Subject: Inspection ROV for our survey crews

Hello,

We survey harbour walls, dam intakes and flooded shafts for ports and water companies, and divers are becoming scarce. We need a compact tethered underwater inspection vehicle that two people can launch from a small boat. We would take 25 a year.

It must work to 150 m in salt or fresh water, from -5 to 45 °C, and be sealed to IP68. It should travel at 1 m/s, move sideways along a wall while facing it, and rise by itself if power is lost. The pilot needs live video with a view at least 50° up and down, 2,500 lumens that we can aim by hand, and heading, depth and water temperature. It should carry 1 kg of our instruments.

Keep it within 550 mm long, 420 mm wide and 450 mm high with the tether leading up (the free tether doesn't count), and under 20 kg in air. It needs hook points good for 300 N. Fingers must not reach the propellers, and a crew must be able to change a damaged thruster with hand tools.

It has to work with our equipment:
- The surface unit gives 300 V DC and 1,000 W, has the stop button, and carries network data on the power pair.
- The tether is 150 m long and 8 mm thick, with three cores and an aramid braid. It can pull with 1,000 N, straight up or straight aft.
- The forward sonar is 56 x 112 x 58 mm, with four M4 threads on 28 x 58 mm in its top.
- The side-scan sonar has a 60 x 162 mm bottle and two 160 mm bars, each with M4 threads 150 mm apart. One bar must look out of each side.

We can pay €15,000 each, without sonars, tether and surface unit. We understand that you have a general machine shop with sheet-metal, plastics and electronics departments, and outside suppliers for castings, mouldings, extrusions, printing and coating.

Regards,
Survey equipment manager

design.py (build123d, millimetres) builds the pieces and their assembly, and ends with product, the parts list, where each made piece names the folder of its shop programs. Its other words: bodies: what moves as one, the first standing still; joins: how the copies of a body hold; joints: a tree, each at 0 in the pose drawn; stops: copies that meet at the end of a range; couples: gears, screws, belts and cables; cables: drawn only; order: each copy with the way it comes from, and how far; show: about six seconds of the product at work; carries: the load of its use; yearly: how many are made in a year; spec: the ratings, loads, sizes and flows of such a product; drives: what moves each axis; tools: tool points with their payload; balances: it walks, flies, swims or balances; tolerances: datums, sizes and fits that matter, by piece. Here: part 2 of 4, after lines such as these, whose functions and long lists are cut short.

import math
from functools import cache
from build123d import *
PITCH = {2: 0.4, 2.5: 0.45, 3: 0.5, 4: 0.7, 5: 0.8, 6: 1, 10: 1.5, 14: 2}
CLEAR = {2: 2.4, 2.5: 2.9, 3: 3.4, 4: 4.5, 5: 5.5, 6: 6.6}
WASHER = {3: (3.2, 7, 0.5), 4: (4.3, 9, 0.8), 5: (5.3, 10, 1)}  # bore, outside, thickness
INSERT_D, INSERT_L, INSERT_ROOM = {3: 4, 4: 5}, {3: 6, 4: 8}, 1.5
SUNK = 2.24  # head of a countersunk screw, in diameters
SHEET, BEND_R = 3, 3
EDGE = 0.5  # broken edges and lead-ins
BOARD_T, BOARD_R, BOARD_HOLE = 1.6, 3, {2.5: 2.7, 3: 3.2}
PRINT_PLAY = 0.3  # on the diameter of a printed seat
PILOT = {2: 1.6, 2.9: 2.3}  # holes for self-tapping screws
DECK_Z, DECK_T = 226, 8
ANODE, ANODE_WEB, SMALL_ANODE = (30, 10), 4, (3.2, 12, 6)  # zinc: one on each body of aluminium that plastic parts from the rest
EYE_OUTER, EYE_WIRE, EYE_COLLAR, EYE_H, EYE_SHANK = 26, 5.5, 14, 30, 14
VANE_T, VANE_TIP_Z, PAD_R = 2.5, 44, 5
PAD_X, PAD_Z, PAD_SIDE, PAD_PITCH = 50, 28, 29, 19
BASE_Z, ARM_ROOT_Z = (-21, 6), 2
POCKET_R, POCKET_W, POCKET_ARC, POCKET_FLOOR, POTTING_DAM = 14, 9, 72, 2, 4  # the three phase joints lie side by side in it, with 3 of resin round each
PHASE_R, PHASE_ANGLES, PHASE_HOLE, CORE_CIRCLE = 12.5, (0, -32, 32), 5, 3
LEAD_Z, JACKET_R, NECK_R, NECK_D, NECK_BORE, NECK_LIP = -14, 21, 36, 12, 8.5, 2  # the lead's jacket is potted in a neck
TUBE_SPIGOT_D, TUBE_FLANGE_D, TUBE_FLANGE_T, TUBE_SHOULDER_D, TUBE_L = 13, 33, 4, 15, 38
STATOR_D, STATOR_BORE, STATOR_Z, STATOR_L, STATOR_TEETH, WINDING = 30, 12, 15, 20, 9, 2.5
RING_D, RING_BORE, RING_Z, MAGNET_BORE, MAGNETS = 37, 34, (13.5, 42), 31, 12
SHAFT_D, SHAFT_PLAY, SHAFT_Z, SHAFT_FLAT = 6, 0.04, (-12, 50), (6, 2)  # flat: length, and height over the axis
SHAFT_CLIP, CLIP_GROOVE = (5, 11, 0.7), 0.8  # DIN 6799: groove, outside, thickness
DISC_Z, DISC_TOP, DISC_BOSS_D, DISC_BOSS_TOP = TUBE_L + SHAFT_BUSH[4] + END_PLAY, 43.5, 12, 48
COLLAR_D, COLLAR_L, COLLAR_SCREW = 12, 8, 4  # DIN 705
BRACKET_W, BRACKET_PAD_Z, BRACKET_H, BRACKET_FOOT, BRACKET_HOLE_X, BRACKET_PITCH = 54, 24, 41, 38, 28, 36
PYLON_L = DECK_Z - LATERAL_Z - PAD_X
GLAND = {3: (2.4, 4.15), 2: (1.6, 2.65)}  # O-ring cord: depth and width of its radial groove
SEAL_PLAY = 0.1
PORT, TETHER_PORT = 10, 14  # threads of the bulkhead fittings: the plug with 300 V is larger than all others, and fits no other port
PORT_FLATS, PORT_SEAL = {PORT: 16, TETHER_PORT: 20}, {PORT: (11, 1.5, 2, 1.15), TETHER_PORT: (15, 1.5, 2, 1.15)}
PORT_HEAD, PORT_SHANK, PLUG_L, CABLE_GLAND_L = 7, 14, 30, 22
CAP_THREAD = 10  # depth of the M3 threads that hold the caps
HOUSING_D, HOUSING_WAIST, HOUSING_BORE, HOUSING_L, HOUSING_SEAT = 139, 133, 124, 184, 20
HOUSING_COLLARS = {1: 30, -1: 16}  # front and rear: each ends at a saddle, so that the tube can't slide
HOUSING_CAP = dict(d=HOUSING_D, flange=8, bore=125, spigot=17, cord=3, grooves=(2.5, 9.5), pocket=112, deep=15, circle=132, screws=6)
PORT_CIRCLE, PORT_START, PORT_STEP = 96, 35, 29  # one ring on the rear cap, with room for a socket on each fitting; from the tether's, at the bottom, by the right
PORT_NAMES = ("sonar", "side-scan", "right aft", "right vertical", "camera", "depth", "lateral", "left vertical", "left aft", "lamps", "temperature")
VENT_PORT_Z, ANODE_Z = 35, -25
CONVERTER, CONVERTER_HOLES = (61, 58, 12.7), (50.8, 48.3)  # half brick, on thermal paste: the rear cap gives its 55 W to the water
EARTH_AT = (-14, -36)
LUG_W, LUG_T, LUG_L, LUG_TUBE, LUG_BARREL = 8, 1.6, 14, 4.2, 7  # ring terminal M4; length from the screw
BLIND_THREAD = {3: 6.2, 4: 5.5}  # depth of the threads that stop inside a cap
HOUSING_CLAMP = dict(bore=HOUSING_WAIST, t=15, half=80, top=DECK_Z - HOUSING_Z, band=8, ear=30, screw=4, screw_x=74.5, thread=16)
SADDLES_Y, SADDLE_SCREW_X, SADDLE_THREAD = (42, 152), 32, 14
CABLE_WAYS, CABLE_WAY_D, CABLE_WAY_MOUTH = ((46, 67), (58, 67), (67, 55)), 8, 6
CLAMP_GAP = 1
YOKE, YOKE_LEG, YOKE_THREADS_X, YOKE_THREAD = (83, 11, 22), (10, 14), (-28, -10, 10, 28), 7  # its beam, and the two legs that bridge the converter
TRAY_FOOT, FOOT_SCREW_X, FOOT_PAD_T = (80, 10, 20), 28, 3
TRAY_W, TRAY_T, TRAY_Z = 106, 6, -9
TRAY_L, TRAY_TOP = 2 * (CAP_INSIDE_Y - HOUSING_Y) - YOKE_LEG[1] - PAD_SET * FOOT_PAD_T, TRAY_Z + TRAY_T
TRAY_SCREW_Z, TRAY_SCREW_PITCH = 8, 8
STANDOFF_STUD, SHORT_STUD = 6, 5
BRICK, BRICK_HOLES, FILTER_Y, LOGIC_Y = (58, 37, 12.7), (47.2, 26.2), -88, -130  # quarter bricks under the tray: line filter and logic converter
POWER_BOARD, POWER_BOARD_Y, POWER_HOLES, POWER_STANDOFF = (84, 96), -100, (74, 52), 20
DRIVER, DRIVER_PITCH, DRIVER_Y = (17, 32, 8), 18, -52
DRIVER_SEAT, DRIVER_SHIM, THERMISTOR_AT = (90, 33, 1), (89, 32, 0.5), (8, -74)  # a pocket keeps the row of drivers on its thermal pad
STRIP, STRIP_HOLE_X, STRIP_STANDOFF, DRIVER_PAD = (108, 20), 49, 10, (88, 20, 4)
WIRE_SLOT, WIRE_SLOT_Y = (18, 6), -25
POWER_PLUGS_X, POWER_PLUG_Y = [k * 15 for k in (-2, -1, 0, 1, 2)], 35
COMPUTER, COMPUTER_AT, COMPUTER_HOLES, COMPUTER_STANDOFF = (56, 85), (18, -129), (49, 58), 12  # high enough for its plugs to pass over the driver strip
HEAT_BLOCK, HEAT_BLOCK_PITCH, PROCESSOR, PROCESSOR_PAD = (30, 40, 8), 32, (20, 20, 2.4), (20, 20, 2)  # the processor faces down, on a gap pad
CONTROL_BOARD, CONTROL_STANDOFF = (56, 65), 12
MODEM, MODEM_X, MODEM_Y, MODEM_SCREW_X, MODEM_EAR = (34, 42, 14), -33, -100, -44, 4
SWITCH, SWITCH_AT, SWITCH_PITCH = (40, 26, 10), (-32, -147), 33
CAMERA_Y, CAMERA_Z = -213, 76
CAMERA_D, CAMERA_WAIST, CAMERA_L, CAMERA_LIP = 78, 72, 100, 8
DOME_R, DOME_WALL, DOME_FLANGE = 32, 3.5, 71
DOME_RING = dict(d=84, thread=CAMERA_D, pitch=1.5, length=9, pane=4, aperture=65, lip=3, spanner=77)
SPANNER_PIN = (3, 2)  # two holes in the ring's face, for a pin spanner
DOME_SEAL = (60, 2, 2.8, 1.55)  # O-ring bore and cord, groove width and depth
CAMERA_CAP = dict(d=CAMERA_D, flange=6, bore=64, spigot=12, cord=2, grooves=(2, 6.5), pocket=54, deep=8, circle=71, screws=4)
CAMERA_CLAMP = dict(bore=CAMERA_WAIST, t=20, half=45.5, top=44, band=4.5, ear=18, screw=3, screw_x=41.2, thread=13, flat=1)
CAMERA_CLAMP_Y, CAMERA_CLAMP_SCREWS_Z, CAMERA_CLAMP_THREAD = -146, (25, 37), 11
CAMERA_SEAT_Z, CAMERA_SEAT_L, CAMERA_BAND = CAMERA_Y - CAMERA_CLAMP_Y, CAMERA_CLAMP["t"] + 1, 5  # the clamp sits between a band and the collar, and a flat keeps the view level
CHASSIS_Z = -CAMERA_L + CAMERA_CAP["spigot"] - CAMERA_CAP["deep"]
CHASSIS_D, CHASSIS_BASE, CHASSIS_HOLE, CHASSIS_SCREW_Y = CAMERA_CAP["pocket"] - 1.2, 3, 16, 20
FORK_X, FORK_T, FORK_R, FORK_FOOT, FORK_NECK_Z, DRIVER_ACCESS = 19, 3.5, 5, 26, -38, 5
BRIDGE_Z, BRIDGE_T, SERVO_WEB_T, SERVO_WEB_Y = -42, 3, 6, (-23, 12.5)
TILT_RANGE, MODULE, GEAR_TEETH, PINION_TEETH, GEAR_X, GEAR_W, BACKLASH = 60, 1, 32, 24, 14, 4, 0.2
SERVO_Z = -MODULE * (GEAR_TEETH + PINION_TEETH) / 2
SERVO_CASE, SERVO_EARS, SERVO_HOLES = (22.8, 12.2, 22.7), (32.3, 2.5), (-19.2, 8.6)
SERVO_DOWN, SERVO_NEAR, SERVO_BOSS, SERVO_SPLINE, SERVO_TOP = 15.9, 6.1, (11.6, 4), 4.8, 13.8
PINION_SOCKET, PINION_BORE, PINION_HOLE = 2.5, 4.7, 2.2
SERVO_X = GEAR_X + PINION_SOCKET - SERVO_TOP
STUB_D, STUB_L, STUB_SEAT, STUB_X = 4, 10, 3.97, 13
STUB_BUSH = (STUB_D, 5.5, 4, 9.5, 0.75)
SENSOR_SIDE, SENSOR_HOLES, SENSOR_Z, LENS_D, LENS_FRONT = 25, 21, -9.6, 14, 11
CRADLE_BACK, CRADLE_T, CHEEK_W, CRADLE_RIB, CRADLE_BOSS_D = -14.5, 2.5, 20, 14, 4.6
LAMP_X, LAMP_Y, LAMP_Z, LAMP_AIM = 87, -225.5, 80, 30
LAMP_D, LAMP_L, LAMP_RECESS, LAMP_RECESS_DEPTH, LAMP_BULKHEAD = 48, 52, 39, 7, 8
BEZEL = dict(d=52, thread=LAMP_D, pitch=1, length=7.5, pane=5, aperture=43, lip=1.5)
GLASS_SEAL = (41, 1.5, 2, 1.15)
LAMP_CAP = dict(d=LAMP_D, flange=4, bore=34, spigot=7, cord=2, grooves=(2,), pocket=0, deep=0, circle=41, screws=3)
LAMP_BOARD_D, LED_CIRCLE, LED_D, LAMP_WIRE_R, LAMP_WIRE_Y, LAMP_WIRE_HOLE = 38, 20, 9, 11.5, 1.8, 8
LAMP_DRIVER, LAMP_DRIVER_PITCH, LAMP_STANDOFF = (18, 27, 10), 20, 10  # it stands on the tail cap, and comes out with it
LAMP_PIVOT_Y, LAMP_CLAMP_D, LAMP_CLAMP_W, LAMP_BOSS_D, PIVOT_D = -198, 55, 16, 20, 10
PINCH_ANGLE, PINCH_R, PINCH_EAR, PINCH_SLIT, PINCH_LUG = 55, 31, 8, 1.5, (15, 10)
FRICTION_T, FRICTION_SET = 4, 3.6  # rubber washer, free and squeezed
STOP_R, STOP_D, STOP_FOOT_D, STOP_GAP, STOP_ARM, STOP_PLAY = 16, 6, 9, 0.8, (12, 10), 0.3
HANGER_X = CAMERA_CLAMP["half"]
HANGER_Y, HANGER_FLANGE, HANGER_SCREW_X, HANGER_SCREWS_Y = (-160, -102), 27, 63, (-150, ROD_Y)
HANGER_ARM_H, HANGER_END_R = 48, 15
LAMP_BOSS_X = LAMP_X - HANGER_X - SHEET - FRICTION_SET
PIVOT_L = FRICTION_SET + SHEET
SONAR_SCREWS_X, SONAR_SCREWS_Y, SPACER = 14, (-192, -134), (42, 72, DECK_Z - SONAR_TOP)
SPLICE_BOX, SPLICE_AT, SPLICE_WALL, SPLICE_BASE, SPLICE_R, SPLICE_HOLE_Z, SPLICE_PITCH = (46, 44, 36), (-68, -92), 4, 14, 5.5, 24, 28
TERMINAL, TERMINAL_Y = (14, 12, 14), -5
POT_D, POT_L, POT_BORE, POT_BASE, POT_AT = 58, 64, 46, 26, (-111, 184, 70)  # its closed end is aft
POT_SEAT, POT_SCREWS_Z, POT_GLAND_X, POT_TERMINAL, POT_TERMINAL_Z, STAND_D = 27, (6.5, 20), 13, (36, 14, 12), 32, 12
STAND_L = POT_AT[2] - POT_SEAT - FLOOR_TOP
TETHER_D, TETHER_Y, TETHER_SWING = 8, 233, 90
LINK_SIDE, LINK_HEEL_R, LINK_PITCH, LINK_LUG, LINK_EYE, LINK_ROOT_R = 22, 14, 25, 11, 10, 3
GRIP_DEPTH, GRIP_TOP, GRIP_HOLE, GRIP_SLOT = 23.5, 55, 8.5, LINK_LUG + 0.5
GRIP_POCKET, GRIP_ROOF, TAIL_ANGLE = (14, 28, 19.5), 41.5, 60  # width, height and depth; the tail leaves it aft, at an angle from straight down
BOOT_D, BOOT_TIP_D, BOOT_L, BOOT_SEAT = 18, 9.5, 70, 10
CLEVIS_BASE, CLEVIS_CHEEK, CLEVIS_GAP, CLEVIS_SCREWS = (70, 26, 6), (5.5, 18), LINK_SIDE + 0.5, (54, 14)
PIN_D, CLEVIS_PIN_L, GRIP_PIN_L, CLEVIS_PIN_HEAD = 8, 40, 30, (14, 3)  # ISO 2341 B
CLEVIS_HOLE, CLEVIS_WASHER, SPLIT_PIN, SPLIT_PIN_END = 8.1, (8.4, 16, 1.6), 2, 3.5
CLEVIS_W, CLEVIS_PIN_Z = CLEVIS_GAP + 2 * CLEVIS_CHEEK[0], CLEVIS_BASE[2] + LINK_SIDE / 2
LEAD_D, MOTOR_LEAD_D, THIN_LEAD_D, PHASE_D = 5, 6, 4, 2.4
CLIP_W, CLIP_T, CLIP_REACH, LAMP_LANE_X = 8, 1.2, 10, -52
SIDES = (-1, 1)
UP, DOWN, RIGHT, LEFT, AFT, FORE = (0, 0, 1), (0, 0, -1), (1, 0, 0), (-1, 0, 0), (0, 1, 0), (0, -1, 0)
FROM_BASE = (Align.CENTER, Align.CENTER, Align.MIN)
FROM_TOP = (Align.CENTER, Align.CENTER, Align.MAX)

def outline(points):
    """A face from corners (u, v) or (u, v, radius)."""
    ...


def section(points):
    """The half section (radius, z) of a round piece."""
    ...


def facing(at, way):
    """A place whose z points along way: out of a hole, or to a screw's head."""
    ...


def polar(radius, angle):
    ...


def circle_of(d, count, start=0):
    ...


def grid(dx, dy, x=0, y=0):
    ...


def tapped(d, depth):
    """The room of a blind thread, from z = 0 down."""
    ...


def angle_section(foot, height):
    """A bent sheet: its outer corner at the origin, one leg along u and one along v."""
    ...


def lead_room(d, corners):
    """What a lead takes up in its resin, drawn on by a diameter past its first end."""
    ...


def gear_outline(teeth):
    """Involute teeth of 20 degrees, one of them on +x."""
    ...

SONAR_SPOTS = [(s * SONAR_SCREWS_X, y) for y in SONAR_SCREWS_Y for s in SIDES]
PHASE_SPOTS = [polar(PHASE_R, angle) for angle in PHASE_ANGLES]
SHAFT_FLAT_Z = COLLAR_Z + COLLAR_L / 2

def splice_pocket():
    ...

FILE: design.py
def make_thruster_shaft():
    """Astern, the rotor pulls on the clip in its groove, and the collar's screw holds in its flat."""
    r, root, (front, rear), groove = (SHAFT_D - SHAFT_PLAY) / 2, SHAFT_CLIP[0] / 2, SHAFT_Z, DISC_BOSS_TOP
    with BuildPart() as shaft:
        revolve(section([(0, front), (r - 0.3, front), (r, front + 0.3), (r, groove), (root, groove), (root, groove + CLIP_GROOVE), (r, groove + CLIP_GROOVE),
                         (r, rear - 0.3), (r - 0.3, rear), (0, rear)]), Axis.Z)
        with Locations((-SHAFT_FLAT[1], 0, SHAFT_FLAT_Z)):
            Box(r, SHAFT_D, SHAFT_FLAT[0], align=(Align.MAX, Align.CENTER, Align.CENTER), mode=Mode.SUBTRACT)
    return shaft.part


def make_thruster_bracket():
    with BuildPart() as bracket:
        extrude(Plane.XZ * angle_section(BRACKET_FOOT, BRACKET_H), BRACKET_W / 2, both=True)
        with Locations(*[facing((0, y, z), LEFT) for y, z in grid(PAD_PITCH, PAD_PITCH, 0, BRACKET_PAD_Z)]):
            Hole(CLEAR[3] / 2)
        with Locations(*[(BRACKET_HOLE_X, s * BRACKET_PITCH / 2) for s in SIDES]):
            Hole(CLEAR[4] / 2)
    return bracket.part


def make_thruster_pylon():
    """Hangs the lateral thruster under the deck."""
    with BuildPart() as pylon:
        with BuildSketch():
            RectangleRounded(PAD_SIDE, PAD_SIDE, PAD_R)
            with Locations(*grid(PAD_PITCH, PAD_PITCH)):
                Circle(CLEAR[3] / 2, mode=Mode.SUBTRACT)
        extrude(amount=PYLON_L)
    return pylon.part


# ================================================================ end caps, retaining rings and clamps
def cap_outside(cap):
    """From the spigot's end to the outer face; z = 0 seats on the tube."""
    spigot, rim = (cap["bore"] - SEAL_PLAY) / 2, cap["d"] / 2
    return [(spigot - EDGE, -cap["spigot"]), (spigot, 1 - cap["spigot"]), (spigot, 0), (rim, 0), (rim, cap["flange"] - 1), (rim - 1, cap["flange"])]


def groove_root(cap):
    return cap["bore"] - 2 * GLAND[cap["cord"]][0]


def cap_screws(cap):
    return circle_of(cap["circle"], cap["screws"], 180 / cap["screws"])


def jack_holes(cap):
    """Two threads in the flange: screws driven into them lift the cap."""
    return circle_of(cap["circle"], 2)


def end_cap(cap, ports=(), tether=(), inside=(), earth=(), outside=(), jacks=False):
    floor = cap["deep"] - cap["spigot"]
    pocket = [(0, floor), (cap["pocket"] / 2, floor), (cap["pocket"] / 2, -cap["spigot"])] if cap["pocket"] else [(0, floor)]
    with BuildPart() as lid:
        revolve(section(cap_outside(cap) + [(0, cap["flange"])] + pocket), Axis.Z)
        for z in cap["grooves"]:
            with BuildSketch(Plane.XY.offset(-z)):
                Circle(cap["bore"] / 2)
                Circle(groove_root(cap) / 2, mode=Mode.SUBTRACT)
            extrude(amount=-GLAND[cap["cord"]][1], mode=Mode.SUBTRACT)
        for d, holes in ((CLEAR[3], cap_screws(cap)), (PORT, ports), (TETHER_PORT, tether), (3, jack_holes(cap) if jacks else ())):
            if holes:
                with Locations(*holes):
                    Hole(d / 2)
        blind = [(d, facing((*p, floor), DOWN)) for d, spots in ((3, inside), (4, earth)) for p in spots] + [(4, facing((*p, cap["flange"]), UP)) for p in outside]
        for d, place in blind:
            with Locations(place):
                add(tapped(d, BLIND_THREAD[d]), mode=Mode.SUBTRACT)
    return lid.part


def lead_in(bore, z, way):
    """The mouth of a seal bore: 20 degrees, so that the O-rings pass."""
    return [(bore / 2 + 0.7, z), (bore / 2, z + way * 2)]


def retainer_inside(ring):
    """From the open end to the aperture; the thread is drawn at its major diameter."""
    major, minor, relief = ring["thread"] / 2, ring["thread"] / 2 - 0.54 * ring["pitch"], thread_relief(ring)
    return [(major, -ring["length"]), (major, 0), (major + 0.15, 0), (major + 0.15, relief), (minor, relief), (minor, ring["pane"]),
            (ring["aperture"] / 2, ring["pane"]), (ring["aperture"] / 2, ring["pane"] + ring["lip"] - EDGE), (ring["aperture"] / 2 + EDGE, ring["pane"] + ring["lip"])]


def thread_relief(ring):
    return 2.5 if ring["pitch"] > 1 else 2


def retainer_outside(ring):
    rim, front = ring["d"] / 2, ring["pane"] + ring["lip"]
    return [(rim - 1, front), (rim, front - 1), (rim, EDGE - ring["length"]), (rim - EDGE, -ring["length"])]


def spanner_holes(ring):
    return [(*p, ring["pane"] + ring["lip"]) for p in circle_of(ring["spanner"], 2)] if "spanner" in ring else []


def retainer(ring):
    with BuildPart() as nut:
        revolve(section(retainer_inside(ring) + retainer_outside(ring)), Axis.Z)
        for at in spanner_holes(ring):
            with Locations(at):
                Hole(SPANNER_PIN[0] / 2, SPANNER_PIN[1])
    return nut.part


def seal_groove(seal):
    with BuildSketch() as groove:
        Circle((seal[0] + seal[1] + seal[2]) / 2)
        Circle((seal[0] + seal[1] - seal[2]) / 2, mode=Mode.SUBTRACT)
    return groove.sketch


def saddle_outline(clamp):
    """The upper half of a split clamp round the origin."""
    with BuildSketch() as half:
        add(outline([(-clamp["half"], CLAMP_GAP / 2, 1), (clamp["half"], CLAMP_GAP / 2, 1), (clamp["half"], clamp["top"], 2), (-clamp["half"], clamp["top"], 2)]))
        Circle(clamp["bore"] / 2, mode=Mode.SUBTRACT)
        if "flat" in clamp:
            with Locations((0, clamp["bore"] / 2)):
                Rectangle(clamp["bore"], 2 * clamp["flat"])
    return half.sketch


def strap_outline(clamp):
    with BuildSketch() as half:
        Circle(clamp["bore"] / 2 + clamp["band"])
        RectangleRounded(2 * clamp["half"], 2 * clamp["ear"], 1)
        fillet([v for v in half.vertices() if abs(abs(v.Y) - clamp["ear"]) < 1e-6 and abs(v.X) < clamp["half"] - 2], 3.5)
        Circle(clamp["bore"] / 2, mode=Mode.SUBTRACT)
        with Locations((0, -CLAMP_GAP / 2)):
            Rectangle(4 * clamp["half"], 2 * clamp["half"], align=(Align.CENTER, Align.MIN), mode=Mode.SUBTRACT)
    return half.sketch


def open_ways(clamp, ways):
    """Notches that open to the sides, so that a lead goes in with its plug on."""
    with BuildSketch() as notches:
        for x, z in ways:
            mouth = math.copysign(clamp["half"] + 2, x)
            with Locations((x, z)):
                Circle(CABLE_WAY_D / 2)
            with Locations(((x + mouth) / 2, z)):
                SlotCenterToCenter(abs(mouth - x), CABLE_WAY_MOUTH)
    return notches.sketch


def saddle(clamp, threads, thread_depth, ways=()):
    with BuildPart() as half:
        extrude(saddle_outline(clamp), clamp["t"] / 2, both=True)
        with Locations(*[facing((s * clamp["screw_x"], CLAMP_GAP / 2, 0), FORE) for s in SIDES]):
            add(tapped(clamp["screw"], clamp["thread"]), mode=Mode.SUBTRACT)
        with Locations(*[facing(*t) for t in threads]):
            add(tapped(4, thread_depth), mode=Mode.SUBTRACT)
        if ways:
            extrude(open_ways(clamp, ways), clamp["t"], both=True, mode=Mode.SUBTRACT)
    return half.part


def strap(clamp):
    with BuildPart() as half:
        extrude(strap_outline(clamp), clamp["t"] / 2, both=True)
        with Locations(*[facing((s * clamp["screw_x"], -clamp["ear"], 0), FORE) for s in SIDES]):
            Hole(CLEAR[clamp["screw"]] / 2)
    return half.part


# ================================================================ electronics housing
def housing_outside(e):
    """The front (1) or rear (-1) half, from the end to the waist."""
    rim, waist, end, collar = HOUSING_D / 2, HOUSING_WAIST / 2, HOUSING_L / 2, HOUSING_COLLARS[e]
    return [(rim - EDGE, end), (rim, end - EDGE), (rim, end - collar), (waist, end - collar - 2 * (rim - waist))]


def housing_inside():
    seat, end = HOUSING_CAP["bore"], HOUSING_L / 2
    return lead_in(seat, end, -1) + [(seat / 2, end - HOUSING_SEAT), (HOUSING_BORE / 2, end - HOUSING_SEAT - 1)]


def make_housing_tube():
    rear, front = ([(r, e * z) for r, z in housing_inside()[::-1] + housing_outside(e)] for e in SIDES)
    with BuildPart() as tube:
        revolve(section(front + rear[::-1]), Axis.Z)
        with Locations(*[facing((*p, e * HOUSING_L / 2), (0, 0, e)) for e in SIDES for p in cap_screws(HOUSING_CAP)]):
            add(tapped(3, CAP_THREAD), mode=Mode.SUBTRACT)
    return tube.part


PORTS = {"tether": (0, -PORT_CIRCLE / 2), **{name: polar(PORT_CIRCLE / 2, PORT_START + k * PORT_STEP - 90) for k, name in enumerate(PORT_NAMES)}}  # x and height
TRAY_SCREWS = grid(YOKE[0] - YOKE_LEG[0], TRAY_SCREW_PITCH, 0, TRAY_SCREW_Z)
FRONT_CAP_HOLES = dict(ports=[(0, VENT_PORT_Z)], outside=[(0, ANODE_Z)], jacks=True)
REAR_CAP_HOLES = dict(ports=[PORTS[name] for name in PORT_NAMES], tether=[PORTS["tether"]], inside=TRAY_SCREWS + grid(*CONVERTER_HOLES), earth=[(-EARTH_AT[0], EARTH_AT[1])], jacks=True)
SADDLE_THREADS = [((s * SADDLE_SCREW_X, HOUSING_CLAMP["top"], 0), AFT) for s in SIDES]
SADDLE_WAYS = [(s * x, z) for s in SIDES for x, z in CABLE_WAYS]


def make_front_cap():
    return end_cap(HOUSING_CAP, **FRONT_CAP_HOLES)


def make_rear_cap():
    return end_cap(HOUSING_CAP, **REAR_CAP_HOLES)


def make_housing_saddle():
    return saddle(HOUSING_CLAMP, SADDLE_THREADS, SADDLE_THREAD, SADDLE_WAYS)


def make_housing_strap():
    return strap(HOUSING_CLAMP)


POWER_SPOTS = grid(*POWER_HOLES, 0, POWER_BOARD_Y)
COMPUTER_SPOTS = grid(*COMPUTER_HOLES, *COMPUTER_AT)
STRIP_SPOTS = [(s * STRIP_HOLE_X, DRIVER_Y) for s in SIDES]
MODEM_SPOTS = [(MODEM_SCREW_X, MODEM_Y + s * (MODEM[1] / 2 + MODEM_EAR)) for s in SIDES]
SWITCH_SPOTS = [(SWITCH_AT[0] + s * SWITCH_PITCH / 2, SWITCH_AT[1]) for s in SIDES]
BRICK_SPOTS = [p for y in (FILTER_Y, LOGIC_Y) for p in grid(*BRICK_HOLES, 0, y)]
YOKE_SPOTS = [(x, -YOKE[1] / 2) for x in YOKE_THREADS_X]
FOOT_SPOTS = [(s * FOOT_SCREW_X, TRAY_FOOT[1] / 2 - TRAY_L) for s in SIDES]
HEAT_BLOCK_HOLES = [(0, s * HEAT_BLOCK_PITCH / 2) for s in SIDES]
HEAT_BLOCK_SPOTS = [(COMPUTER_AT[0] + x, COMPUTER_AT[1] + y) for x, y in HEAT_BLOCK_HOLES]
TRAY_THREADS = {3: POWER_SPOTS + STRIP_SPOTS + MODEM_SPOTS + SWITCH_SPOTS + BRICK_SPOTS + FOOT_SPOTS + HEAT_BLOCK_SPOTS + [THERMISTOR_AT], 2.5: COMPUTER_SPOTS}


def wire_slots():
    with BuildSketch() as slots, Locations(*[(x, WIRE_SLOT_Y) for x in POWER_PLUGS_X]):
        SlotOverall(*WIRE_SLOT, rotation=90)
    return slots.sketch


def tray_outline():
    with BuildSketch() as plan:
        RectangleRounded(TRAY_W, TRAY_L, 2, align=(Align.CENTER, Align.MAX))
    return plan.sketch


def driver_seat():
    with BuildSketch() as seat, Locations((0, DRIVER_Y)):
        RectangleRounded(*DRIVER_SEAT[:2], 2)
    return seat.sketch


def make_board_tray():
    """Carries the boards, and leads the heat of motor drivers and computer to both caps."""
    with BuildPart() as tray:
        extrude(tray_outline(), TRAY_T)
        extrude(wire_slots(), TRAY_T, dir=UP, mode=Mode.SUBTRACT)
        extrude(Plane.XY.offset(TRAY_T) * driver_seat(), DRIVER_SEAT[2], dir=DOWN, mode=Mode.SUBTRACT)
        for d, holes in ((CLEAR[3], YOKE_SPOTS), *TRAY_THREADS.items()):
            with Locations(*holes):
                Hole(d / 2)
    return tray.part


def yoke_outline():
    half = [(YOKE[0] / 2, -YOKE[1], 2), (YOKE[0] / 2, YOKE_LEG[1], 0), (YOKE[0] / 2 - YOKE_LEG[0], YOKE_LEG[1], 0), (YOKE[0] / 2 - YOKE_LEG[0], 0, 3.5)]
    return outline(half + [(-x, y, r) for x, y, r in half[::-1]])


def make_tray_yoke():
    """z = 0 lies on the tray."""
    with BuildPart() as yoke:
        extrude(yoke_outline(), YOKE[2], dir=UP)
        with Locations(*[facing((x, 0, z - TRAY_TOP), AFT) for x, z in TRAY_SCREWS]):
            Hole(CLEAR[3] / 2)
        with Locations(*[facing((*p, 0), DOWN) for p in YOKE_SPOTS]):
            add(tapped(3, YOKE_THREAD), mode=Mode.SUBTRACT)
    return yoke.part


def make_tray_foot():
    with BuildPart() as foot:
        Box(*TRAY_FOOT, align=FROM_TOP)
        with Locations(*[(x, 0) for x, y in FOOT_SPOTS]):
            Hole(CLEAR[3] / 2)
    return foot.part


def make_heat_block():
    with BuildPart() as plinth:
        Box(*HEAT_BLOCK, align=FROM_BASE)
        with Locations(*[(*p, HEAT_BLOCK[2]) for p in HEAT_BLOCK_HOLES]):
            CounterSinkHole(CLEAR[3] / 2, SUNK * 3 / 2, counter_sink_angle=90)
    return plinth.part


def driver_strip_outline():
    with BuildSketch() as plan:
        RectangleRounded(*STRIP, 3)
        with Locations(*[(x, 0) for x, y in STRIP_SPOTS]):
            Circle(CLEAR[3] / 2, mode=Mode.SUBTRACT)
    return plan.sketch


def make_driver_strip():
    with BuildPart() as strip:
        extrude(driver_strip_outline(), SHEET)
    return strip.part


def bare_board(size, holes, screw):
    with BuildPart() as board:
        with BuildSketch():
            RectangleRounded(*size, BOARD_R)
            with Locations(*grid(*holes)):
                Circle(BOARD_HOLE[screw] / 2, mode=Mode.SUBTRACT)
        extrude(amount=BOARD_T)
    return board.part


def make_power_board():
    return bare_board(POWER_BOARD, POWER_HOLES, 3)


def make_control_board():
    return bare_board(CONTROL_BOARD, COMPUTER_HOLES, 2.5)


# ================================================================ camera
def thread_start(ring):
    return [(ring["thread"] / 2 - 0.7 * ring["pitch"], 0), (ring["thread"] / 2, -0.7 * ring["pitch"])]


def camera_waist():
    """From behind the thread to the front of the band."""
    rim, waist, band = CAMERA_D / 2, CAMERA_WAIST / 2, CAMERA_SEAT_Z + CAMERA_SEAT_L / 2 + CAMERA_BAND
    return [(rim, -DOME_RING["length"] - 1), (waist, -DOME_RING["length"] - 1 - 2 * (rim - waist)), (waist, band), (rim - EDGE, band), (rim, band - EDGE)]


def camera_seat():
    """From the back of the band, by the clamp's seat and the collar, to the tail end."""
    rim, waist, (rear, front) = CAMERA_D / 2, CAMERA_WAIST / 2, (CAMERA_SEAT_Z + s * CAMERA_SEAT_L / 2 for s in SIDES)
    return [(rim, front + EDGE), (rim - EDGE, front), (waist, front), (waist, rear), (rim, rear - 2 * (rim - waist)), (rim, EDGE - CAMERA_L), (rim - EDGE, -CAMERA_L)]


def camera_flat():
    with BuildSketch(Plane((0, CAMERA_WAIST / 2 - CAMERA_CLAMP["flat"], CAMERA_SEAT_Z), x_dir=RIGHT, z_dir=AFT)) as flat:
        RectangleRounded(CAMERA_WAIST / 2, CAMERA_SEAT_L, 5.5)
    return flat.sketch


def camera_inside():
    bore, lip = CAMERA_CAP["bore"], DOME_R - DOME_WALL
    return lead_in(bore, -CAMERA_L, 1) + [(bore / 2, -CAMERA_LIP - 2), (lip, -CAMERA_LIP), (lip, 0)]


def make_camera_tube():
    with BuildPart() as tube:
        revolve(section(thread_start(DOME_RING) + camera_waist() + camera_seat() + camera_inside()), Axis.Z)
        extrude(camera_flat(), 2 * CAMERA_CLAMP["flat"], dir=AFT, mode=Mode.SUBTRACT)
        extrude(seal_groove(DOME_SEAL), DOME_SEAL[3], dir=DOWN, mode=Mode.SUBTRACT)
        with Locations(*[facing((*p, -CAMERA_L), DOWN) for p in cap_screws(CAMERA_CAP)]):
            add(tapped(3, CAP_THREAD), mode=Mode.SUBTRACT)
    return tube.part


CHASSIS_SPOTS = [(0, s * CHASSIS_SCREW_Y) for s in SIDES]
CAMERA_CAP_HOLES = dict(ports=[(0, 0)], inside=CHASSIS_SPOTS, jacks=True)
CAMERA_SADDLE_THREADS = [((s * HANGER_X, z, 0), (s, 0, 0)) for s in SIDES for z in CAMERA_CLAMP_SCREWS_Z]


def make_dome_ring():
    return retainer(DOME_RING)


def make_camera_cap():
    return end_cap(CAMERA_CAP, **CAMERA_CAP_HOLES)


def make_camera_saddle():
    return saddle(CAMERA_CLAMP, CAMERA_SADDLE_THREADS, CAMERA_CLAMP_THREAD)


def make_camera_strap():
    return strap(CAMERA_CLAMP)


SERVO_WEB_X = SERVO_X + SERVO_EARS[1]


def make_camera_chassis():
    """A fork that stands on the tail cap: it holds the two tilt bushes, the servo and the compass."""
    wide, (low, high) = FORK_FOOT / 2, SERVO_WEB_Y
    with BuildPart() as chassis:
        with Locations((0, 0, CHASSIS_Z)):
            Cylinder(CHASSIS_D / 2, CHASSIS_BASE, align=FROM_BASE)
            Hole(CHASSIS_HOLE / 2)
            with Locations(*CHASSIS_SPOTS):
                Hole(CLEAR[3] / 2)
        for x in (FORK_X, -FORK_X - FORK_T):
            with BuildSketch(Plane.YZ.offset(x)):
                add(outline([(-wide, CHASSIS_Z + 1), (wide, CHASSIS_Z + 1), (FORK_R, FORK_NECK_Z), (FORK_R, 0), (-FORK_R, 0), (-FORK_R, FORK_NECK_Z)]))
                Circle(FORK_R)
                Circle(STUB_BUSH[1] / 2, mode=Mode.SUBTRACT)
                with Locations((0, SERVO_Z)):
                    Circle(DRIVER_ACCESS / 2, mode=Mode.SUBTRACT)
            extrude(amount=FORK_T)
        with Locations((0, 0, BRIDGE_Z)):
            Box(2 * FORK_X + 2, 2 * FORK_R, BRIDGE_T, align=FROM_TOP)
        front = SERVO_Z + SERVO_CASE[1] / 2 - 1
        with BuildSketch(Plane.YZ.offset(SERVO_WEB_X)):
            add(outline([(low, front, 1), (low, SERVO_Z - 10, 3), (-12, BRIDGE_Z - BRIDGE_T), (8, BRIDGE_Z - BRIDGE_T), (high, SERVO_Z - 10, 3), (high, front, 1)]))
            with Locations((SERVO_NEAR - SERVO_CASE[0] / 2, SERVO_Z)):
                Rectangle(SERVO_CASE[0] + 0.5, SERVO_CASE[1] + 0.5, mode=Mode.SUBTRACT)
            with Locations(*[(y, SERVO_Z) for y in SERVO_HOLES]):
                Circle(PILOT[2] / 2, mode=Mode.SUBTRACT)
        extrude(amount=SERVO_WEB_T)
    return chassis.part


def make_camera_cradle():
    """Carries the camera module; its right cheek is the gear sector."""
    half, sector, cheek, rib = SENSOR_SIDE / 2 + 1, MODULE * GEAR_TEETH / 2 + 4, CHEEK_W / 2, CRADLE_RIB / 2
    with BuildPart() as cradle:
        with BuildSketch(Plane.YZ.offset(GEAR_X)):
            add(Rot(0, 0, -90) * gear_outline(GEAR_TEETH))
            add(outline([(-sector, -sector), (sector, -sector), (sector, -1), (FORK_R, FORK_R, 4), (-FORK_R, FORK_R, 4), (-sector, -1)]), mode=Mode.INTERSECT)
        extrude(amount=GEAR_W)
        with BuildSketch(Plane.YZ.offset(-GEAR_X)):
            add(outline([(-cheek, CRADLE_BACK), (cheek, CRADLE_BACK), (FORK_R - 1, FORK_R, 4), (1 - FORK_R, FORK_R, 4)]))
        extrude(amount=-GEAR_W)
        with BuildSketch(Plane.XY.offset(CRADLE_BACK)), Locations((-0.5, 0)):
            RectangleRounded(2 * GEAR_X - 1, 2 * half, 2)
        extrude(amount=CRADLE_T)
        extrude(Plane.YZ.offset(GEAR_X - 3) * outline([(-rib, CRADLE_BACK + 2), (rib, CRADLE_BACK + 2), (rib, SENSOR_Z - 0.6), (-rib, SENSOR_Z - 0.6)]), 4, dir=RIGHT)
        with Locations(*[(*p, SENSOR_Z) for p in grid(SENSOR_HOLES, SENSOR_HOLES)]):
            Cylinder(CRADLE_BOSS_D / 2, SENSOR_Z - CRADLE_BACK - 2, align=FROM_TOP)
            Hole(PILOT[2] / 2)
        with Locations(facing((0, 0, 0), RIGHT)):
            Hole(STUB_SEAT / 2)
    return cradle.part


def make_servo_pinion():
    with BuildPart() as pinion:
        extrude(gear_outline(PINION_TEETH), GEAR_W, dir=UP)
        with Locations(facing((0, 0, 0), DOWN)):
            CounterBoreHole(PINION_HOLE / 2, PINION_BORE / 2, PINION_SOCKET)  # the servo's 21-tooth spline is pressed in
    return pinion.part


# ================================================================ lamps and hangers
LAMP_RELIEF_Z, LAMP_RELIEF_D = -BEZEL["length"] - 0.5, LAMP_D - 1.6
LAMP_DRIVER_SPOTS = [(0, s * LAMP_DRIVER_PITCH / 2) for s in SIDES]
LAMP_CAP_HOLES = dict(ports=[(0, 0)], inside=LAMP_DRIVER_SPOTS)
LED_SPOTS = circle_of(LED_CIRCLE, 3)


def lamp_inside():
    return lead_in(LAMP_CAP["bore"], -LAMP_L, 1) + [(LAMP_CAP["bore"] / 2, -LAMP_RECESS_DEPTH - LAMP_BULKHEAD)]


def make_lamp_body():
    rim, relief, behind = LAMP_D / 2, LAMP_RELIEF_D / 2, LAMP_RELIEF_Z - thread_relief(BEZEL)
    outside = thread_start(BEZEL) + [(rim, LAMP_RELIEF_Z), (relief, LAMP_RELIEF_Z), (relief, behind), (rim, behind), (rim, EDGE - LAMP_L), (rim - EDGE, -LAMP_L)]
    recess = [(0, -LAMP_RECESS_DEPTH - LAMP_BULKHEAD), (0, -LAMP_RECESS_DEPTH), (LAMP_RECESS / 2, -LAMP_RECESS_DEPTH), (LAMP_RECESS / 2, 0)]
    with BuildPart() as body:
        revolve(section(outside + lamp_inside() + recess), Axis.Z)
        extrude(seal_groove(GLASS_SEAL), GLASS_SEAL[3], dir=DOWN, mode=Mode.SUBTRACT)
        with Locations((0, 0)):
            Hole(2.5 / 2)
        with Locations((-LAMP_WIRE_R, 0)):
            Hole(LAMP_WIRE_HOLE / 2)
        with Locations(*[facing((x, -y, -LAMP_L), DOWN) for x, y in cap_screws(LAMP_CAP)]):
            add(tapped(3, CAP_THREAD), mode=Mode.SUBTRACT)
    return body.part


def make_lamp_bezel():
    return retainer(BEZEL)


def make_lamp_cap():
    return end_cap(LAMP_CAP, **LAMP_CAP_HOLES)


def make_lamp_board():
    with BuildPart() as board:
        Cylinder(LAMP_BOARD_D / 2, BOARD_T, align=FROM_BASE)
        Hole(BOARD_HOLE[2.5] / 2)
    return board.part


def pinch_place(hand):
    """Under the head of a lamp clamp's pinch screw."""
    return Rot(0, 0, hand * PINCH_ANGLE) * facing((PINCH_R, hand * PINCH_EAR, 0), (0, hand, 0))

def lamp_clamp(hand):
    """A slit ring round the lamp; on +x the spigot that it is aimed about, and a stop pin."""
    with BuildPart() as clamp:
        Cylinder(LAMP_CLAMP_D / 2, LAMP_CLAMP_W)
        with BuildSketch(Plane.XY.rotated((0, 0, hand * PINCH_ANGLE))), Locations((PINCH_R - 3, 0)):
            RectangleRounded(PINCH_LUG[0], 2 * PINCH_EAR, 1)
        extrude(amount=PINCH_LUG[1] / 2, both=True)
        with BuildSketch(Plane.YZ.offset(LAMP_BOSS_X)):
            Circle(LAMP_BOSS_D / 2)
        extrude(amount=LAMP_D / 2 - 4 - LAMP_BOSS_X)
        with BuildSketch(Plane.YZ.offset(LAMP_BOSS_X)), Locations((0, -STOP_R / 2)):
            SlotCenterToCenter(STOP_R, STOP_ARM[0], rotation=90)
        extrude(amount=-STOP_ARM[1])
        with BuildSketch(Plane.YZ.offset(LAMP_BOSS_X)):
            Circle((PIVOT_D - PRINT_PLAY) / 2)
        extrude(amount=PIVOT_L)
        chamfer(clamp.faces().sort_by(Axis.X)[-1].edges(), EDGE)
        for d, length in ((STOP_FOOT_D, FRICTION_SET - STOP_GAP), (STOP_D, PIVOT_L - 0.5)):
            with BuildSketch(Plane.YZ.offset(LAMP_BOSS_X)), Locations((0, -STOP_R)):
                Circle(d / 2)
            extrude(amount=length)
        Hole(LAMP_D / 2)
        chamfer(clamp.edges().filter_by(GeomType.CIRCLE).filter_by(lambda e: e.radius == LAMP_D / 2), EDGE)
        with Locations(Rot(0, 0, hand * PINCH_ANGLE)):
            Box(LAMP_D, PINCH_SLIT, 2 * LAMP_CLAMP_W, align=(Align.MIN, Align.CENTER, Align.CENTER), mode=Mode.SUBTRACT)
        with Locations(pinch_place(hand)):
            Cylinder(CLEAR[3] / 2, 2 * PINCH_EAR, align=FROM_TOP, mode=Mode.SUBTRACT)
            with Locations((0, 0, -2 * PINCH_EAR)):
                Cylinder(INSERT_D[3] / 2, INSERT_L[3], align=FROM_BASE, mode=Mode.SUBTRACT)
        with Locations(facing((LAMP_BOSS_X + PIVOT_L, 0, 0), RIGHT)):
            Cylinder(INSERT_D[4] / 2, INSERT_L[4] + INSERT_ROOM, align=FROM_TOP, mode=Mode.SUBTRACT)
    return clamp.part


def make_left_lamp_clamp():
    return lamp_clamp(1)


def make_right_lamp_clamp():
    return lamp_clamp(-1)


HANGER_HOLES = [(CAMERA_CLAMP_Y, CAMERA_Z + z) for z in CAMERA_CLAMP_SCREWS_Z]


def hanger_web(top):
    """The upright of a hanger, in y and z, up to top."""
    (front, rear), y, r, half = HANGER_Y, LAMP_PIVOT_Y, HANGER_END_R, HANGER_ARM_H / 2
    with BuildSketch() as web:
        add(outline([(front, top), (front, LAMP_Z + half, 18), (y - r, LAMP_Z + half, r), (y - r, LAMP_Z - half, r), (front + 20, LAMP_Z - half, 30), (rear, 150, 60), (rear, top)]))
        with Locations(*HANGER_HOLES):
            Circle(CLEAR[4] / 2, mode=Mode.SUBTRACT)
        with Locations((y, LAMP_Z)):
            Circle(PIVOT_D / 2, mode=Mode.SUBTRACT)
        play = math.degrees(STOP_PLAY / STOP_R)
        with BuildLine(mode=Mode.PRIVATE) as track:
            CenterArc((y, LAMP_Z), STOP_R, play - LAMP_AIM, 2 * (LAMP_AIM - play))
        SlotArc(track.wire(), STOP_D + 2 * STOP_PLAY, mode=Mode.SUBTRACT)
    return web.sketch


def hanger(side):
    """Carries camera and lamp; x = 0 is its inner face, and the flange turns outward under the deck."""
    bend = BEND_R + SHEET
    with BuildPart() as plate:
        extrude(Plane.YZ * hanger_web(DECK_Z - bend - 1), SHEET, dir=RIGHT)
        extrude(Plane((0, HANGER_Y[0], DECK_Z), x_dir=RIGHT, z_dir=AFT) * angle_section(HANGER_FLANGE, bend + 1), HANGER_Y[1] - HANGER_Y[0], dir=AFT)
        with Locations(*[(HANGER_SCREW_X - HANGER_X, y, DECK_Z) for y in HANGER_SCREWS_Y]):
            Hole(CLEAR[4] / 2)
        if side < 0:
            mirror(about=Plane.YZ, mode=Mode.REPLACE)
    return plate.part


def make_left_hanger():
    return hanger(-1)


def make_right_hanger():
    return hanger(1)


# ================================================================ sonar mount, splices and tether grip
SONAR_MOUNT_Y = sum(SONAR_SCREWS_Y) / 2
SPACER_HOLES = [(x, y - SONAR_MOUNT_Y) for x, y in SONAR_SPOTS]


def spacer_outline():
    with BuildSketch() as plan:
        RectangleRounded(*SPACER[:2], 7)
    return plan.sketch


def make_sonar_spacer():
    with BuildPart() as spacer:
        extrude(spacer_outline(), SPACER[2])
        with Locations(*SPACER_HOLES):
            Hole(CLEAR[4] / 2)
    return spacer.part


def splice_outline(inset=0):
    with BuildSketch() as plan:
        RectangleRounded(SPLICE_BOX[0] - 2 * inset, SPLICE_BOX[1] - 2 * inset, SPLICE_R)
    return plan.sketch


SPLICE_ENTRIES = [((s * SPLICE_BOX[0] / 2, TERMINAL_Y, SPLICE_HOLE_Z), (s, 0, 0)) for s in SIDES] + [((0, SPLICE_BOX[1] / 2, SPLICE_HOLE_Z), AFT)]
SPLICE_THREAD, POT_THREAD, SPLICE_HOLE = 10, 12, LEAD_D + 0.5


def make_splice_box():
    """Parts the lamp feed into two leads; it is filled with epoxy."""
    with BuildPart() as box:
        extrude(splice_outline(), SPLICE_BOX[2])
        extrude(Plane.XY.offset(SPLICE_BASE) * splice_outline(SPLICE_WALL), SPLICE_BOX[2], mode=Mode.SUBTRACT)
        with Locations(*[facing(*entry) for entry in SPLICE_ENTRIES]):
            Cylinder(SPLICE_HOLE / 2, SPLICE_WALL + 2, align=FROM_TOP, mode=Mode.SUBTRACT)
        with Locations(*[facing((s * SPLICE_PITCH / 2, 0, 0), DOWN) for s in SIDES]):
            add(tapped(4, SPLICE_THREAD), mode=Mode.SUBTRACT)
    return box.part


def pot_outside():
    r = POT_D / 2
    return [(r - 3, 0), (r, 3), (r, POT_L - 1), (r - 1, POT_L)]


POT_GLANDS = {PORT: (-POT_GLAND_X, MOTOR_LEAD_D), TETHER_PORT: (POT_GLAND_X, TETHER_D)}  # by thread: x, and the cable that it grips


def pot_flat():
    """The seat of the two stands."""
    with BuildSketch(Plane((0, POT_SEAT, POT_BASE + 1), x_dir=RIGHT, z_dir=AFT)) as flat:
        RectangleRounded(POT_BORE - 10, POT_BASE + 10, 5.5, align=(Align.CENTER, Align.MIN))
    return flat.sketch


def make_tether_pot():
    """Tether and whip come in through glands, which seal and hold them; the cup round their splice is then filled with epoxy."""
    with BuildPart() as pot:
        revolve(section([(0, 0)] + pot_outside() + [(POT_BORE / 2, POT_L), (POT_BORE / 2, POT_BASE), (0, POT_BASE)]), Axis.Z)
        extrude(pot_flat(), POT_D, dir=AFT, mode=Mode.SUBTRACT)
        with Locations(*[facing((0, POT_SEAT, z), AFT) for z in POT_SCREWS_Z]):
            add(tapped(5, POT_THREAD), mode=Mode.SUBTRACT)
        for d, (x, cable_d) in POT_GLANDS.items():
            with Locations((x, 0)):
                Hole(d / 2)
    return pot.part


def make_pot_stand():
    with BuildPart() as stand:
        Cylinder(STAND_D / 2, STAND_L, align=FROM_BASE)
        chamfer(stand.edges().filter_by(GeomType.CIRCLE), EDGE)
        Hole(CLEAR[5] / 2)
    return stand.part


def link_outline():
    """Seen along the clevis pin. Its square toe stops it upright, and its back lying aft."""
    half, lug, top = LINK_SIDE / 2, LINK_LUG / 2, LINK_PITCH + LINK_EYE
    return Plane.YZ * outline([(-half, -half, 1), (half, -half, LINK_HEEL_R), (half, half), (lug, half, LINK_ROOT_R), (lug, top), (-lug, top), (-lug, half, LINK_ROOT_R), (-half, half)])


def round_ended(square_end, round_end):
    """Link or grip, seen along the pin between them."""
    half = LINK_SIDE / 2
    return Plane.XZ * outline([(-half, square_end), (half, square_end), (half, round_end, half), (-half, round_end, half)])


def link_face():
    return round_ended(-LINK_SIDE / 2, LINK_PITCH + LINK_EYE)


def make_tether_link():
    with BuildPart() as link:
        extrude(link_outline(), LINK_SIDE / 2, both=True)
        extrude(link_face(), LINK_SIDE, both=True, mode=Mode.INTERSECT)
        with Locations(facing((0, 0, 0), RIGHT), facing((0, 0, LINK_PITCH), AFT)):
            Hole(CLEVIS_HOLE / 2)
    return link.part


def grip_outline():
    return round_ended(GRIP_TOP, -LINK_EYE)


def grip_pocket():
    with BuildSketch(Plane.XZ.offset(-GRIP_DEPTH / 2)) as pocket, Locations((0, GRIP_ROOF)):
        RectangleRounded(*GRIP_POCKET[:2], 3.5, align=(Align.CENTER, Align.MAX))
    return pocket.sketch


def make_tether_grip():
    """The tether's aramid braid is fanned out and potted in the pocket, and pulls on its roof. The floor of the fork stops it on the link's sides."""
    with BuildPart() as grip:
        extrude(grip_outline(), GRIP_DEPTH / 2, both=True)
        with Locations((0, 0, LINK_SIDE / 2)):
            Box(2 * LINK_SIDE, GRIP_SLOT, LINK_SIDE, align=FROM_TOP, mode=Mode.SUBTRACT)
        extrude(grip_pocket(), GRIP_POCKET[2], dir=FORE, mode=Mode.SUBTRACT)
        with Locations((0, 0, GRIP_TOP)):
            CounterBoreHole(GRIP_HOLE / 2, BOOT_D / 2, BOOT_SEAT, GRIP_TOP - GRIP_ROOF + 1)
        with Locations(facing((0, 0, 0), AFT)):
            Hole(CLEVIS_HOLE / 2)
    return grip.part


CLEVIS_H = CLEVIS_PIN_Z + CLEVIS_CHEEK[1] / 2


def clevis_base():
    with BuildSketch() as plan:
        RectangleRounded(*CLEVIS_BASE[:2], 4)
    return plan.sketch


def clevis_cheeks():
    with BuildSketch() as plan, Locations(*[(s * (CLEVIS_GAP + CLEVIS_CHEEK[0]) / 2, 0) for s in SIDES]):
        RectangleRounded(*CLEVIS_CHEEK, 1.5)
    return plan.sketch


def make_tether_clevis():
    with BuildPart() as clevis:
        extrude(clevis_base(), CLEVIS_BASE[2])
        extrude(clevis_cheeks(), CLEVIS_H)
        with Locations(*grid(*CLEVIS_SCREWS)):
            Hole(CLEAR[4] / 2)
        with Locations(facing((0, 0, CLEVIS_PIN_Z), RIGHT)):
            Hole(CLEVIS_HOLE / 2)
    return clevis.part


# ================================================================ bought: fasteners, seals, bearings
BUTTON_HEAD = {2.5: (4.7, 1.3), 3: (5.7, 1.65), 4: (7.6, 2.2), 5: (9.5, 2.75), 6: (10.5, 3.3)}
KEY = {2: 1.5, 2.5: 1.5, 3: 2, 4: 2.5, 5: 3, 6: 4}


def hexagon(flats):
    with BuildSketch() as six:
        RegularPolygon(flats / 2, 6, major_radius=False)
    return six.sketch


def socket_screw(d, length, head):
    """head: the half section above the shank, ending on the axis."""
    with BuildPart() as screw:
        revolve(section([(0, -length), (0.38 * d, -length), (d / 2, 0.12 * d - length), *head]), Axis.Z)
        extrude(Plane.XY.offset(head[-1][1]) * hexagon(KEY[d]), 0.35 * d, dir=DOWN, mode=Mode.SUBTRACT)
    return screw.part


@cache
def button_screw(d, length):
    r, high = BUTTON_HEAD[d][0] / 2, BUTTON_HEAD[d][1]
    return socket_screw(d, length, [(d / 2, 0), (r, 0), (r, 0.15 * high), (0.82 * r, 0.58 * high), (0.45 * r, high), (0, high)])


@cache
def cap_screw(d, length):
    r = {2: 1.9, 3: 2.75, 4: 3.5, 5: 4.25, 6: 5}[d]
    return socket_screw(d, length, [(d / 2, 0), (r, 0), (r, 0.9 * d), (r - 0.1 * d, d), (0, d)])


@cache
def sunk_screw(d, length):
    return socket_screw(d, length, [(d / 2, (1 - SUNK) * d / 2), (SUNK * d / 2, 0), (0, 0)])


@cache
def set_screw(d, length):
    with BuildPart() as screw:
        Cylinder(d / 2, length, align=FROM_TOP)
        chamfer(screw.edges().sort_by(Axis.Z)[0], 0.12 * d)
        extrude(hexagon(d / 2), 0.4 * d, dir=DOWN, mode=Mode.SUBTRACT)
    return screw.part


@cache
def tapping_screw(d, length):
    r, high = 0.95 * d, 0.83 * d
    with BuildPart() as screw:
        revolve(section([(0, -length), (0.1 * d, -length), (d / 2, 0.8 * d - length), (d / 2, 0), (r, 0), (r, 0.58 * high), (0.65 * r, high), (0, high)]), Axis.Z)
        with Locations((0, 0, high)), PolarLocations(0, 2, angular_range=180):
            Box(d, 0.2 * d, high / 2, align=FROM_TOP, mode=Mode.SUBTRACT)
    return screw.part


@cache
def ring(bore, outside, thickness, align=FROM_BASE):
    with BuildPart() as washer:
        Cylinder(outside / 2, thickness, align=align)
        Hole(bore / 2)
    return washer.part


def insert(d):
    return ring(d, INSERT_D[d], INSERT_L[d], FROM_TOP)


def make_lock_nut():
    with BuildPart() as nut:
        extrude(hexagon(7), 3.2)
        Cylinder(3.3, 5, align=FROM_BASE)
        Hole(4 / 2)
    return nut.part


@cache
def o_ring(bore, cord):
    with BuildPart() as seal:
        Torus((bore + cord) / 2, cord / 2)
    return seal.part


@cache
def dowel(d, length):
    with BuildPart() as pin:
        Cylinder(d / 2, length, align=FROM_BASE)
        chamfer(pin.edges().filter_by(GeomType.CIRCLE), 0.3)
    return pin.part


def clevis_pin(length):
    d, (head, high) = PIN_D, CLEVIS_PIN_HEAD
    with BuildPart() as pin:
        revolve(section([(0, -length), (d / 2 - 0.8, -length), (d / 2, 2 - length), (d / 2, 0), (head / 2, 0), (head / 2, high - 1), (head / 2 - 1, high), (0, high)]), Axis.Z)
        with Locations(facing((0, 0, SPLIT_PIN_END - length), RIGHT)):
            Hole(SPLIT_PIN / 2)
    return pin.part


def make_split_pin():
    """Lies along x, with its legs bent apart behind the clevis pin; the wire is drawn square"""
    r, wire = PIN_D / 2, 0.375 * SPLIT_PIN
    with BuildPart() as pin:
        with BuildSketch():
            with Locations((-r - SPLIT_PIN, 0)):
                Circle(SPLIT_PIN / 2 + wire)
                Circle(SPLIT_PIN / 2, mode=Mode.SUBTRACT)
            Rectangle(2 * (r + wire), 2 * wire)
            with Locations(*[Pos(r + EDGE, 0) * Rot(0, 0, s * 60) for s in SIDES]):
                Rectangle(3 * SPLIT_PIN, wire, align=(Align.MIN, Align.CENTER))
        extrude(amount=0.3 * SPLIT_PIN, both=True)
    return pin.part


def flanged_bush(bore, outside, length, flange, thickness):
    with BuildPart() as bush:
        revolve(section([(bore / 2, thickness - length), (outside / 2 - 0.3, thickness - length), (outside / 2, thickness - length + 0.5), (outside / 2, 0),
                         (flange / 2, 0), (flange / 2, thickness), (bore / 2, thickness)]), Axis.Z)
    return bush.part


STANDOFF_FLATS = {2.5: 5, 3: 5.5}


def standoff_thread(length):
    return min(length - 1.5, 6)


def standoff(d, length, stud=STANDOFF_STUD):
    flats, pitch = STANDOFF_FLATS[d], PITCH[d]
    with BuildPart() as post:
        Cylinder(0.59 * flats, length, align=FROM_BASE)
        chamfer(post.edges().filter_by(GeomType.CIRCLE), 0.08 * flats)
        extrude(Rot(0, 0, 30) * hexagon(flats), length, mode=Mode.INTERSECT)
        with Locations((0, 0, length)):
            Cylinder(d / 2, standoff_thread(length), align=FROM_TOP, mode=Mode.SUBTRACT)
        Cylinder(d / 2 - 0.65 * pitch, 1.5 * pitch, align=FROM_TOP)
        with Locations((0, 0, -1.5 * pitch)):
            Cylinder(d / 2, stud - 1.5 * pitch, align=FROM_TOP)
        chamfer(post.edges().group_by(Axis.Z)[0], 0.6 * pitch)
    return post.part


def make_shaft_clip():
    groove, outside, thickness = SHAFT_CLIP
    with BuildPart() as clip:
        with BuildSketch():
            Circle(outside / 2)
            Circle(groove / 2, mode=Mode.SUBTRACT)
            Rectangle(outside, 0.85 * groove, align=(Align.MIN, Align.CENTER), mode=Mode.SUBTRACT)
        extrude(amount=thickness)
    return clip.part


def ring_lug(d):
    """The wire leaves along x."""
    with BuildPart() as lug:
        with BuildSketch():
            Circle(LUG_W / 2)
            Rectangle(LUG_L - LUG_BARREL + 1, LUG_TUBE - 1, align=(Align.MIN, Align.CENTER))
            Circle(WASHER[d][0] / 2, mode=Mode.SUBTRACT)
        extrude(amount=LUG_T)
        with Locations(facing((LUG_L, 0, LUG_TUBE / 2 + 0.05), RIGHT)):
            Cylinder(LUG_TUBE / 2, LUG_BARREL, align=FROM_TOP)
    return lug.part


def make_shaft_collar():
    with BuildPart() as collar:
        add(ring(SHAFT_D, COLLAR_D, COLLAR_L))
        with Locations(facing((0, 0, COLLAR_L / 2), LEFT)):
            Cylinder(COLLAR_SCREW / 2, COLLAR_D, align=FROM_BASE, mode=Mode.SUBTRACT)
    return collar.part


def make_lifting_eye():
    with BuildPart() as eye:
        revolve(section([(0, -EYE_SHANK), (2.4, -EYE_SHANK), (3, 0.6 - EYE_SHANK), (3, 0), (EYE_COLLAR / 2, 0), (EYE_COLLAR / 2, 2), (2, 7), (0, 7)]), Axis.Z)
        with Locations(Location((0, 0, EYE_H - EYE_OUTER / 2), (0, 90, 0))):
            Torus((EYE_OUTER - EYE_WIRE) / 2, EYE_WIRE / 2)
    return eye.part


def cable_clip(d):
    """The lead lies along y on z = 0; the screw's tab points to +x."""
    r = d / 2 + 0.1
    with BuildPart() as clip:
        extrude(section([(-r - CLIP_T, 0), (-r - CLIP_T, 2 * r + CLIP_T, r + CLIP_T - 0.1), (r + CLIP_T, 2 * r + CLIP_T, r + CLIP_T - 0.1), (r + CLIP_T, 2 * CLIP_T), (CLIP_REACH + 5, 2 * CLIP_T),
                         (CLIP_REACH + 5, 0), (r, 0), (r, 2 * r, r - 0.1), (-r, 2 * r, r - 0.1), (-r, 0)]), CLIP_W / 2, both=True)
        with Locations((CLIP_REACH, 0)):
            Hole(CLEAR[4] / 2)
    return clip.part


def port_fitting(top, thread=PORT, bore=0):
    """A bulkhead fitting with a hexagon for a socket, and an O-ring groove under it; top: its half section above the head."""
    r, flats, seal = thread / 2, PORT_FLATS[thread], PORT_SEAL[thread]
    with BuildPart() as fitting:
        revolve(section([(0, -PORT_SHANK), (r - 0.9, -PORT_SHANK), (r, 0.9 - PORT_SHANK), (r, 0), (flats / 2 - EDGE, 0), (flats / 2 - EDGE, PORT_HEAD), *top]), Axis.Z)
        extrude(hexagon(flats), PORT_HEAD)
        extrude(seal_groove(seal), seal[3], dir=UP, mode=Mode.SUBTRACT)
        if bore:
            Hole(bore / 2)
    return fitting.part


def connector(thread):
    """With its plug in."""
    r = PORT_FLATS[thread] / 2 - EDGE
    return port_fitting([(r - 1.5, PORT_HEAD), (r - 1.5, 9), (r, 9), (r, 21), (r - 2, 22), (4.2, PLUG_L), (0, PLUG_L)], thread)


def cable_gland(thread):
    r = PORT_FLATS[thread] / 2 - EDGE
    return port_fitting([(r - 1.5, PORT_HEAD), (r - 1.5, 10), (r, 10), (r, CABLE_GLAND_L - 1.5), (r - 1.5, CABLE_GLAND_L), (0, CABLE_GLAND_L)], thread, POT_GLANDS[thread][1])


def make_depth_probe():
    return port_fitting([(5, PORT_HEAD), (5, 10), (1.5, 10), (1.5, 8), (0, 8)])


def make_temperature_probe():
    return port_fitting([(5, PORT_HEAD), (5, 9), (1.5, 9), (1.5, 22, 1), (0, 22)])


def make_vent_plug():
    return port_fitting([(6, PORT_HEAD), (6, 13, 1), (0, 13)])


def make_anode():
    with BuildPart() as anode:
        Cylinder(ANODE[0] / 2, ANODE[1], align=FROM_BASE)
        chamfer(anode.edges().sort_by(Axis.Z)[-1], 2)
        with Locations((0, 0, ANODE[1])):
            CounterBoreHole(CLEAR[4] / 2, 4.5, ANODE[1] - ANODE_WEB)
    return anode.part


# ================================================================ bought: motors, optics, electronics
def make_stator():
    with BuildPart() as stator:
        with BuildSketch(Plane.XY.offset(STATOR_Z)):
            Circle(STATOR_D / 2)
            with PolarLocations(STATOR_D / 2, STATOR_TEETH, 20):
                Rectangle(2, 2, mode=Mode.SUBTRACT)
            Circle(STATOR_BORE / 2, mode=Mode.SUBTRACT)
        extrude(amount=STATOR_L)
        low, high = STATOR_Z - WINDING, STATOR_Z + STATOR_L + WINDING
        revolve(section([(8, low, 1), (13.8, low, 1.5), (13.8, high, 1.5), (8, high, 1)]), Axis.Z)  # potted end windings
    return stator.part


def phase_ways():
    """The corners of the lead's three cores, from the end of its jacket to the windings. Each is soldered to its winding and sleeved where it rises through the pocket."""
    return [[(JACKET_R, y, LEAD_Z + z), (*hole, LEAD_Z + z), (*hole, STATOR_Z - WINDING)] for (y, z), hole in zip(circle_of(CORE_CIRCLE, 3, 90), PHASE_SPOTS)]


def make_lead_potting():
    """Poured nose up: it fills the pocket and the neck round the jacket, and runs on to the windings, where a dam keeps it off the screw holes."""
    floor, flange = BASE_Z[1] - POCKET_FLOOR, BASE_Z[1] + TUBE_FLANGE_T
    with BuildPart() as epoxy:
        with BuildSketch(Plane.XY.offset(flange)):
            Circle(TUBE_FLANGE_D / 2 - EDGE)
            Circle(TUBE_SHOULDER_D / 2, mode=Mode.SUBTRACT)
            with Locations((POTTING_DAM, 0)):
                Rectangle(TUBE_FLANGE_D, TUBE_FLANGE_D, align=(Align.MIN, Align.CENTER), mode=Mode.INTERSECT)
        extrude(amount=STATOR_Z - WINDING - flange)
        with Locations(*[(*p, flange) for p in PHASE_SPOTS]):
            Cylinder(PHASE_HOLE / 2, flange - floor, align=FROM_TOP)
        extrude(Plane.XY.offset(floor) * splice_pocket(), floor - BASE_Z[0] - EDGE, dir=DOWN)
        with Locations(facing((NECK_R - NECK_LIP, 0, LEAD_Z), RIGHT)):
            Cylinder(NECK_BORE / 2, NECK_R - NECK_LIP - POCKET_R, align=FROM_TOP)
            Cylinder(MOTOR_LEAD_D / 2, NECK_R - NECK_LIP - JACKET_R, align=FROM_TOP, mode=Mode.SUBTRACT)
        for corners in phase_ways():
            add(lead_room(PHASE_D, corners), mode=Mode.SUBTRACT)
    return epoxy.part


def make_magnet_ring():
    with BuildPart() as rotor:
        with BuildSketch(Plane.XY.offset(STATOR_Z)):
            Circle(RING_BORE / 2 + 0.5)
            Circle(MAGNET_BORE / 2, mode=Mode.SUBTRACT)
            with PolarLocations(MAGNET_BORE / 2, MAGNETS, 15):
                Rectangle(6, 1.5, mode=Mode.SUBTRACT)
        extrude(amount=STATOR_L)
        with Locations((0, 0, RING_Z[0])):
            add(ring(RING_BORE, RING_D, RING_Z[1] - RING_Z[0]))
    return rotor.part


def make_dome():
    with BuildPart() as dome:
        with BuildSketch(Plane.XZ):
            Circle(DOME_R)
            Rectangle(DOME_FLANGE, 2 * DOME_RING["pane"])
            Circle(DOME_R - DOME_WALL, mode=Mode.SUBTRACT)
            Rectangle(DOME_FLANGE, DOME_FLANGE, align=(Align.MIN, Align.MIN), mode=Mode.INTERSECT)
        revolve(axis=Axis.Z)
    return dome.part


def make_camera_module():
    with BuildPart() as module:
        with BuildSketch(Plane.XY.offset(SENSOR_Z)):
            RectangleRounded(SENSOR_SIDE, SENSOR_SIDE, 1.5)
            with Locations(*grid(SENSOR_HOLES, SENSOR_HOLES)):
                Circle(2.2 / 2, mode=Mode.SUBTRACT)
        extrude(amount=BOARD_T)
        with Locations((0, 0, SENSOR_Z + BOARD_T)):
            Box(15, 15, 5, align=FROM_BASE)
        revolve(section([(0, -4), (6, -4), (6, 5), (LENS_D / 2, 5), (LENS_D / 2, LENS_FRONT), (5.5, LENS_FRONT), (4, LENS_FRONT - 1.5), (0, LENS_FRONT - 0.5)]), Axis.Z)  # M12 lens
    return module.part
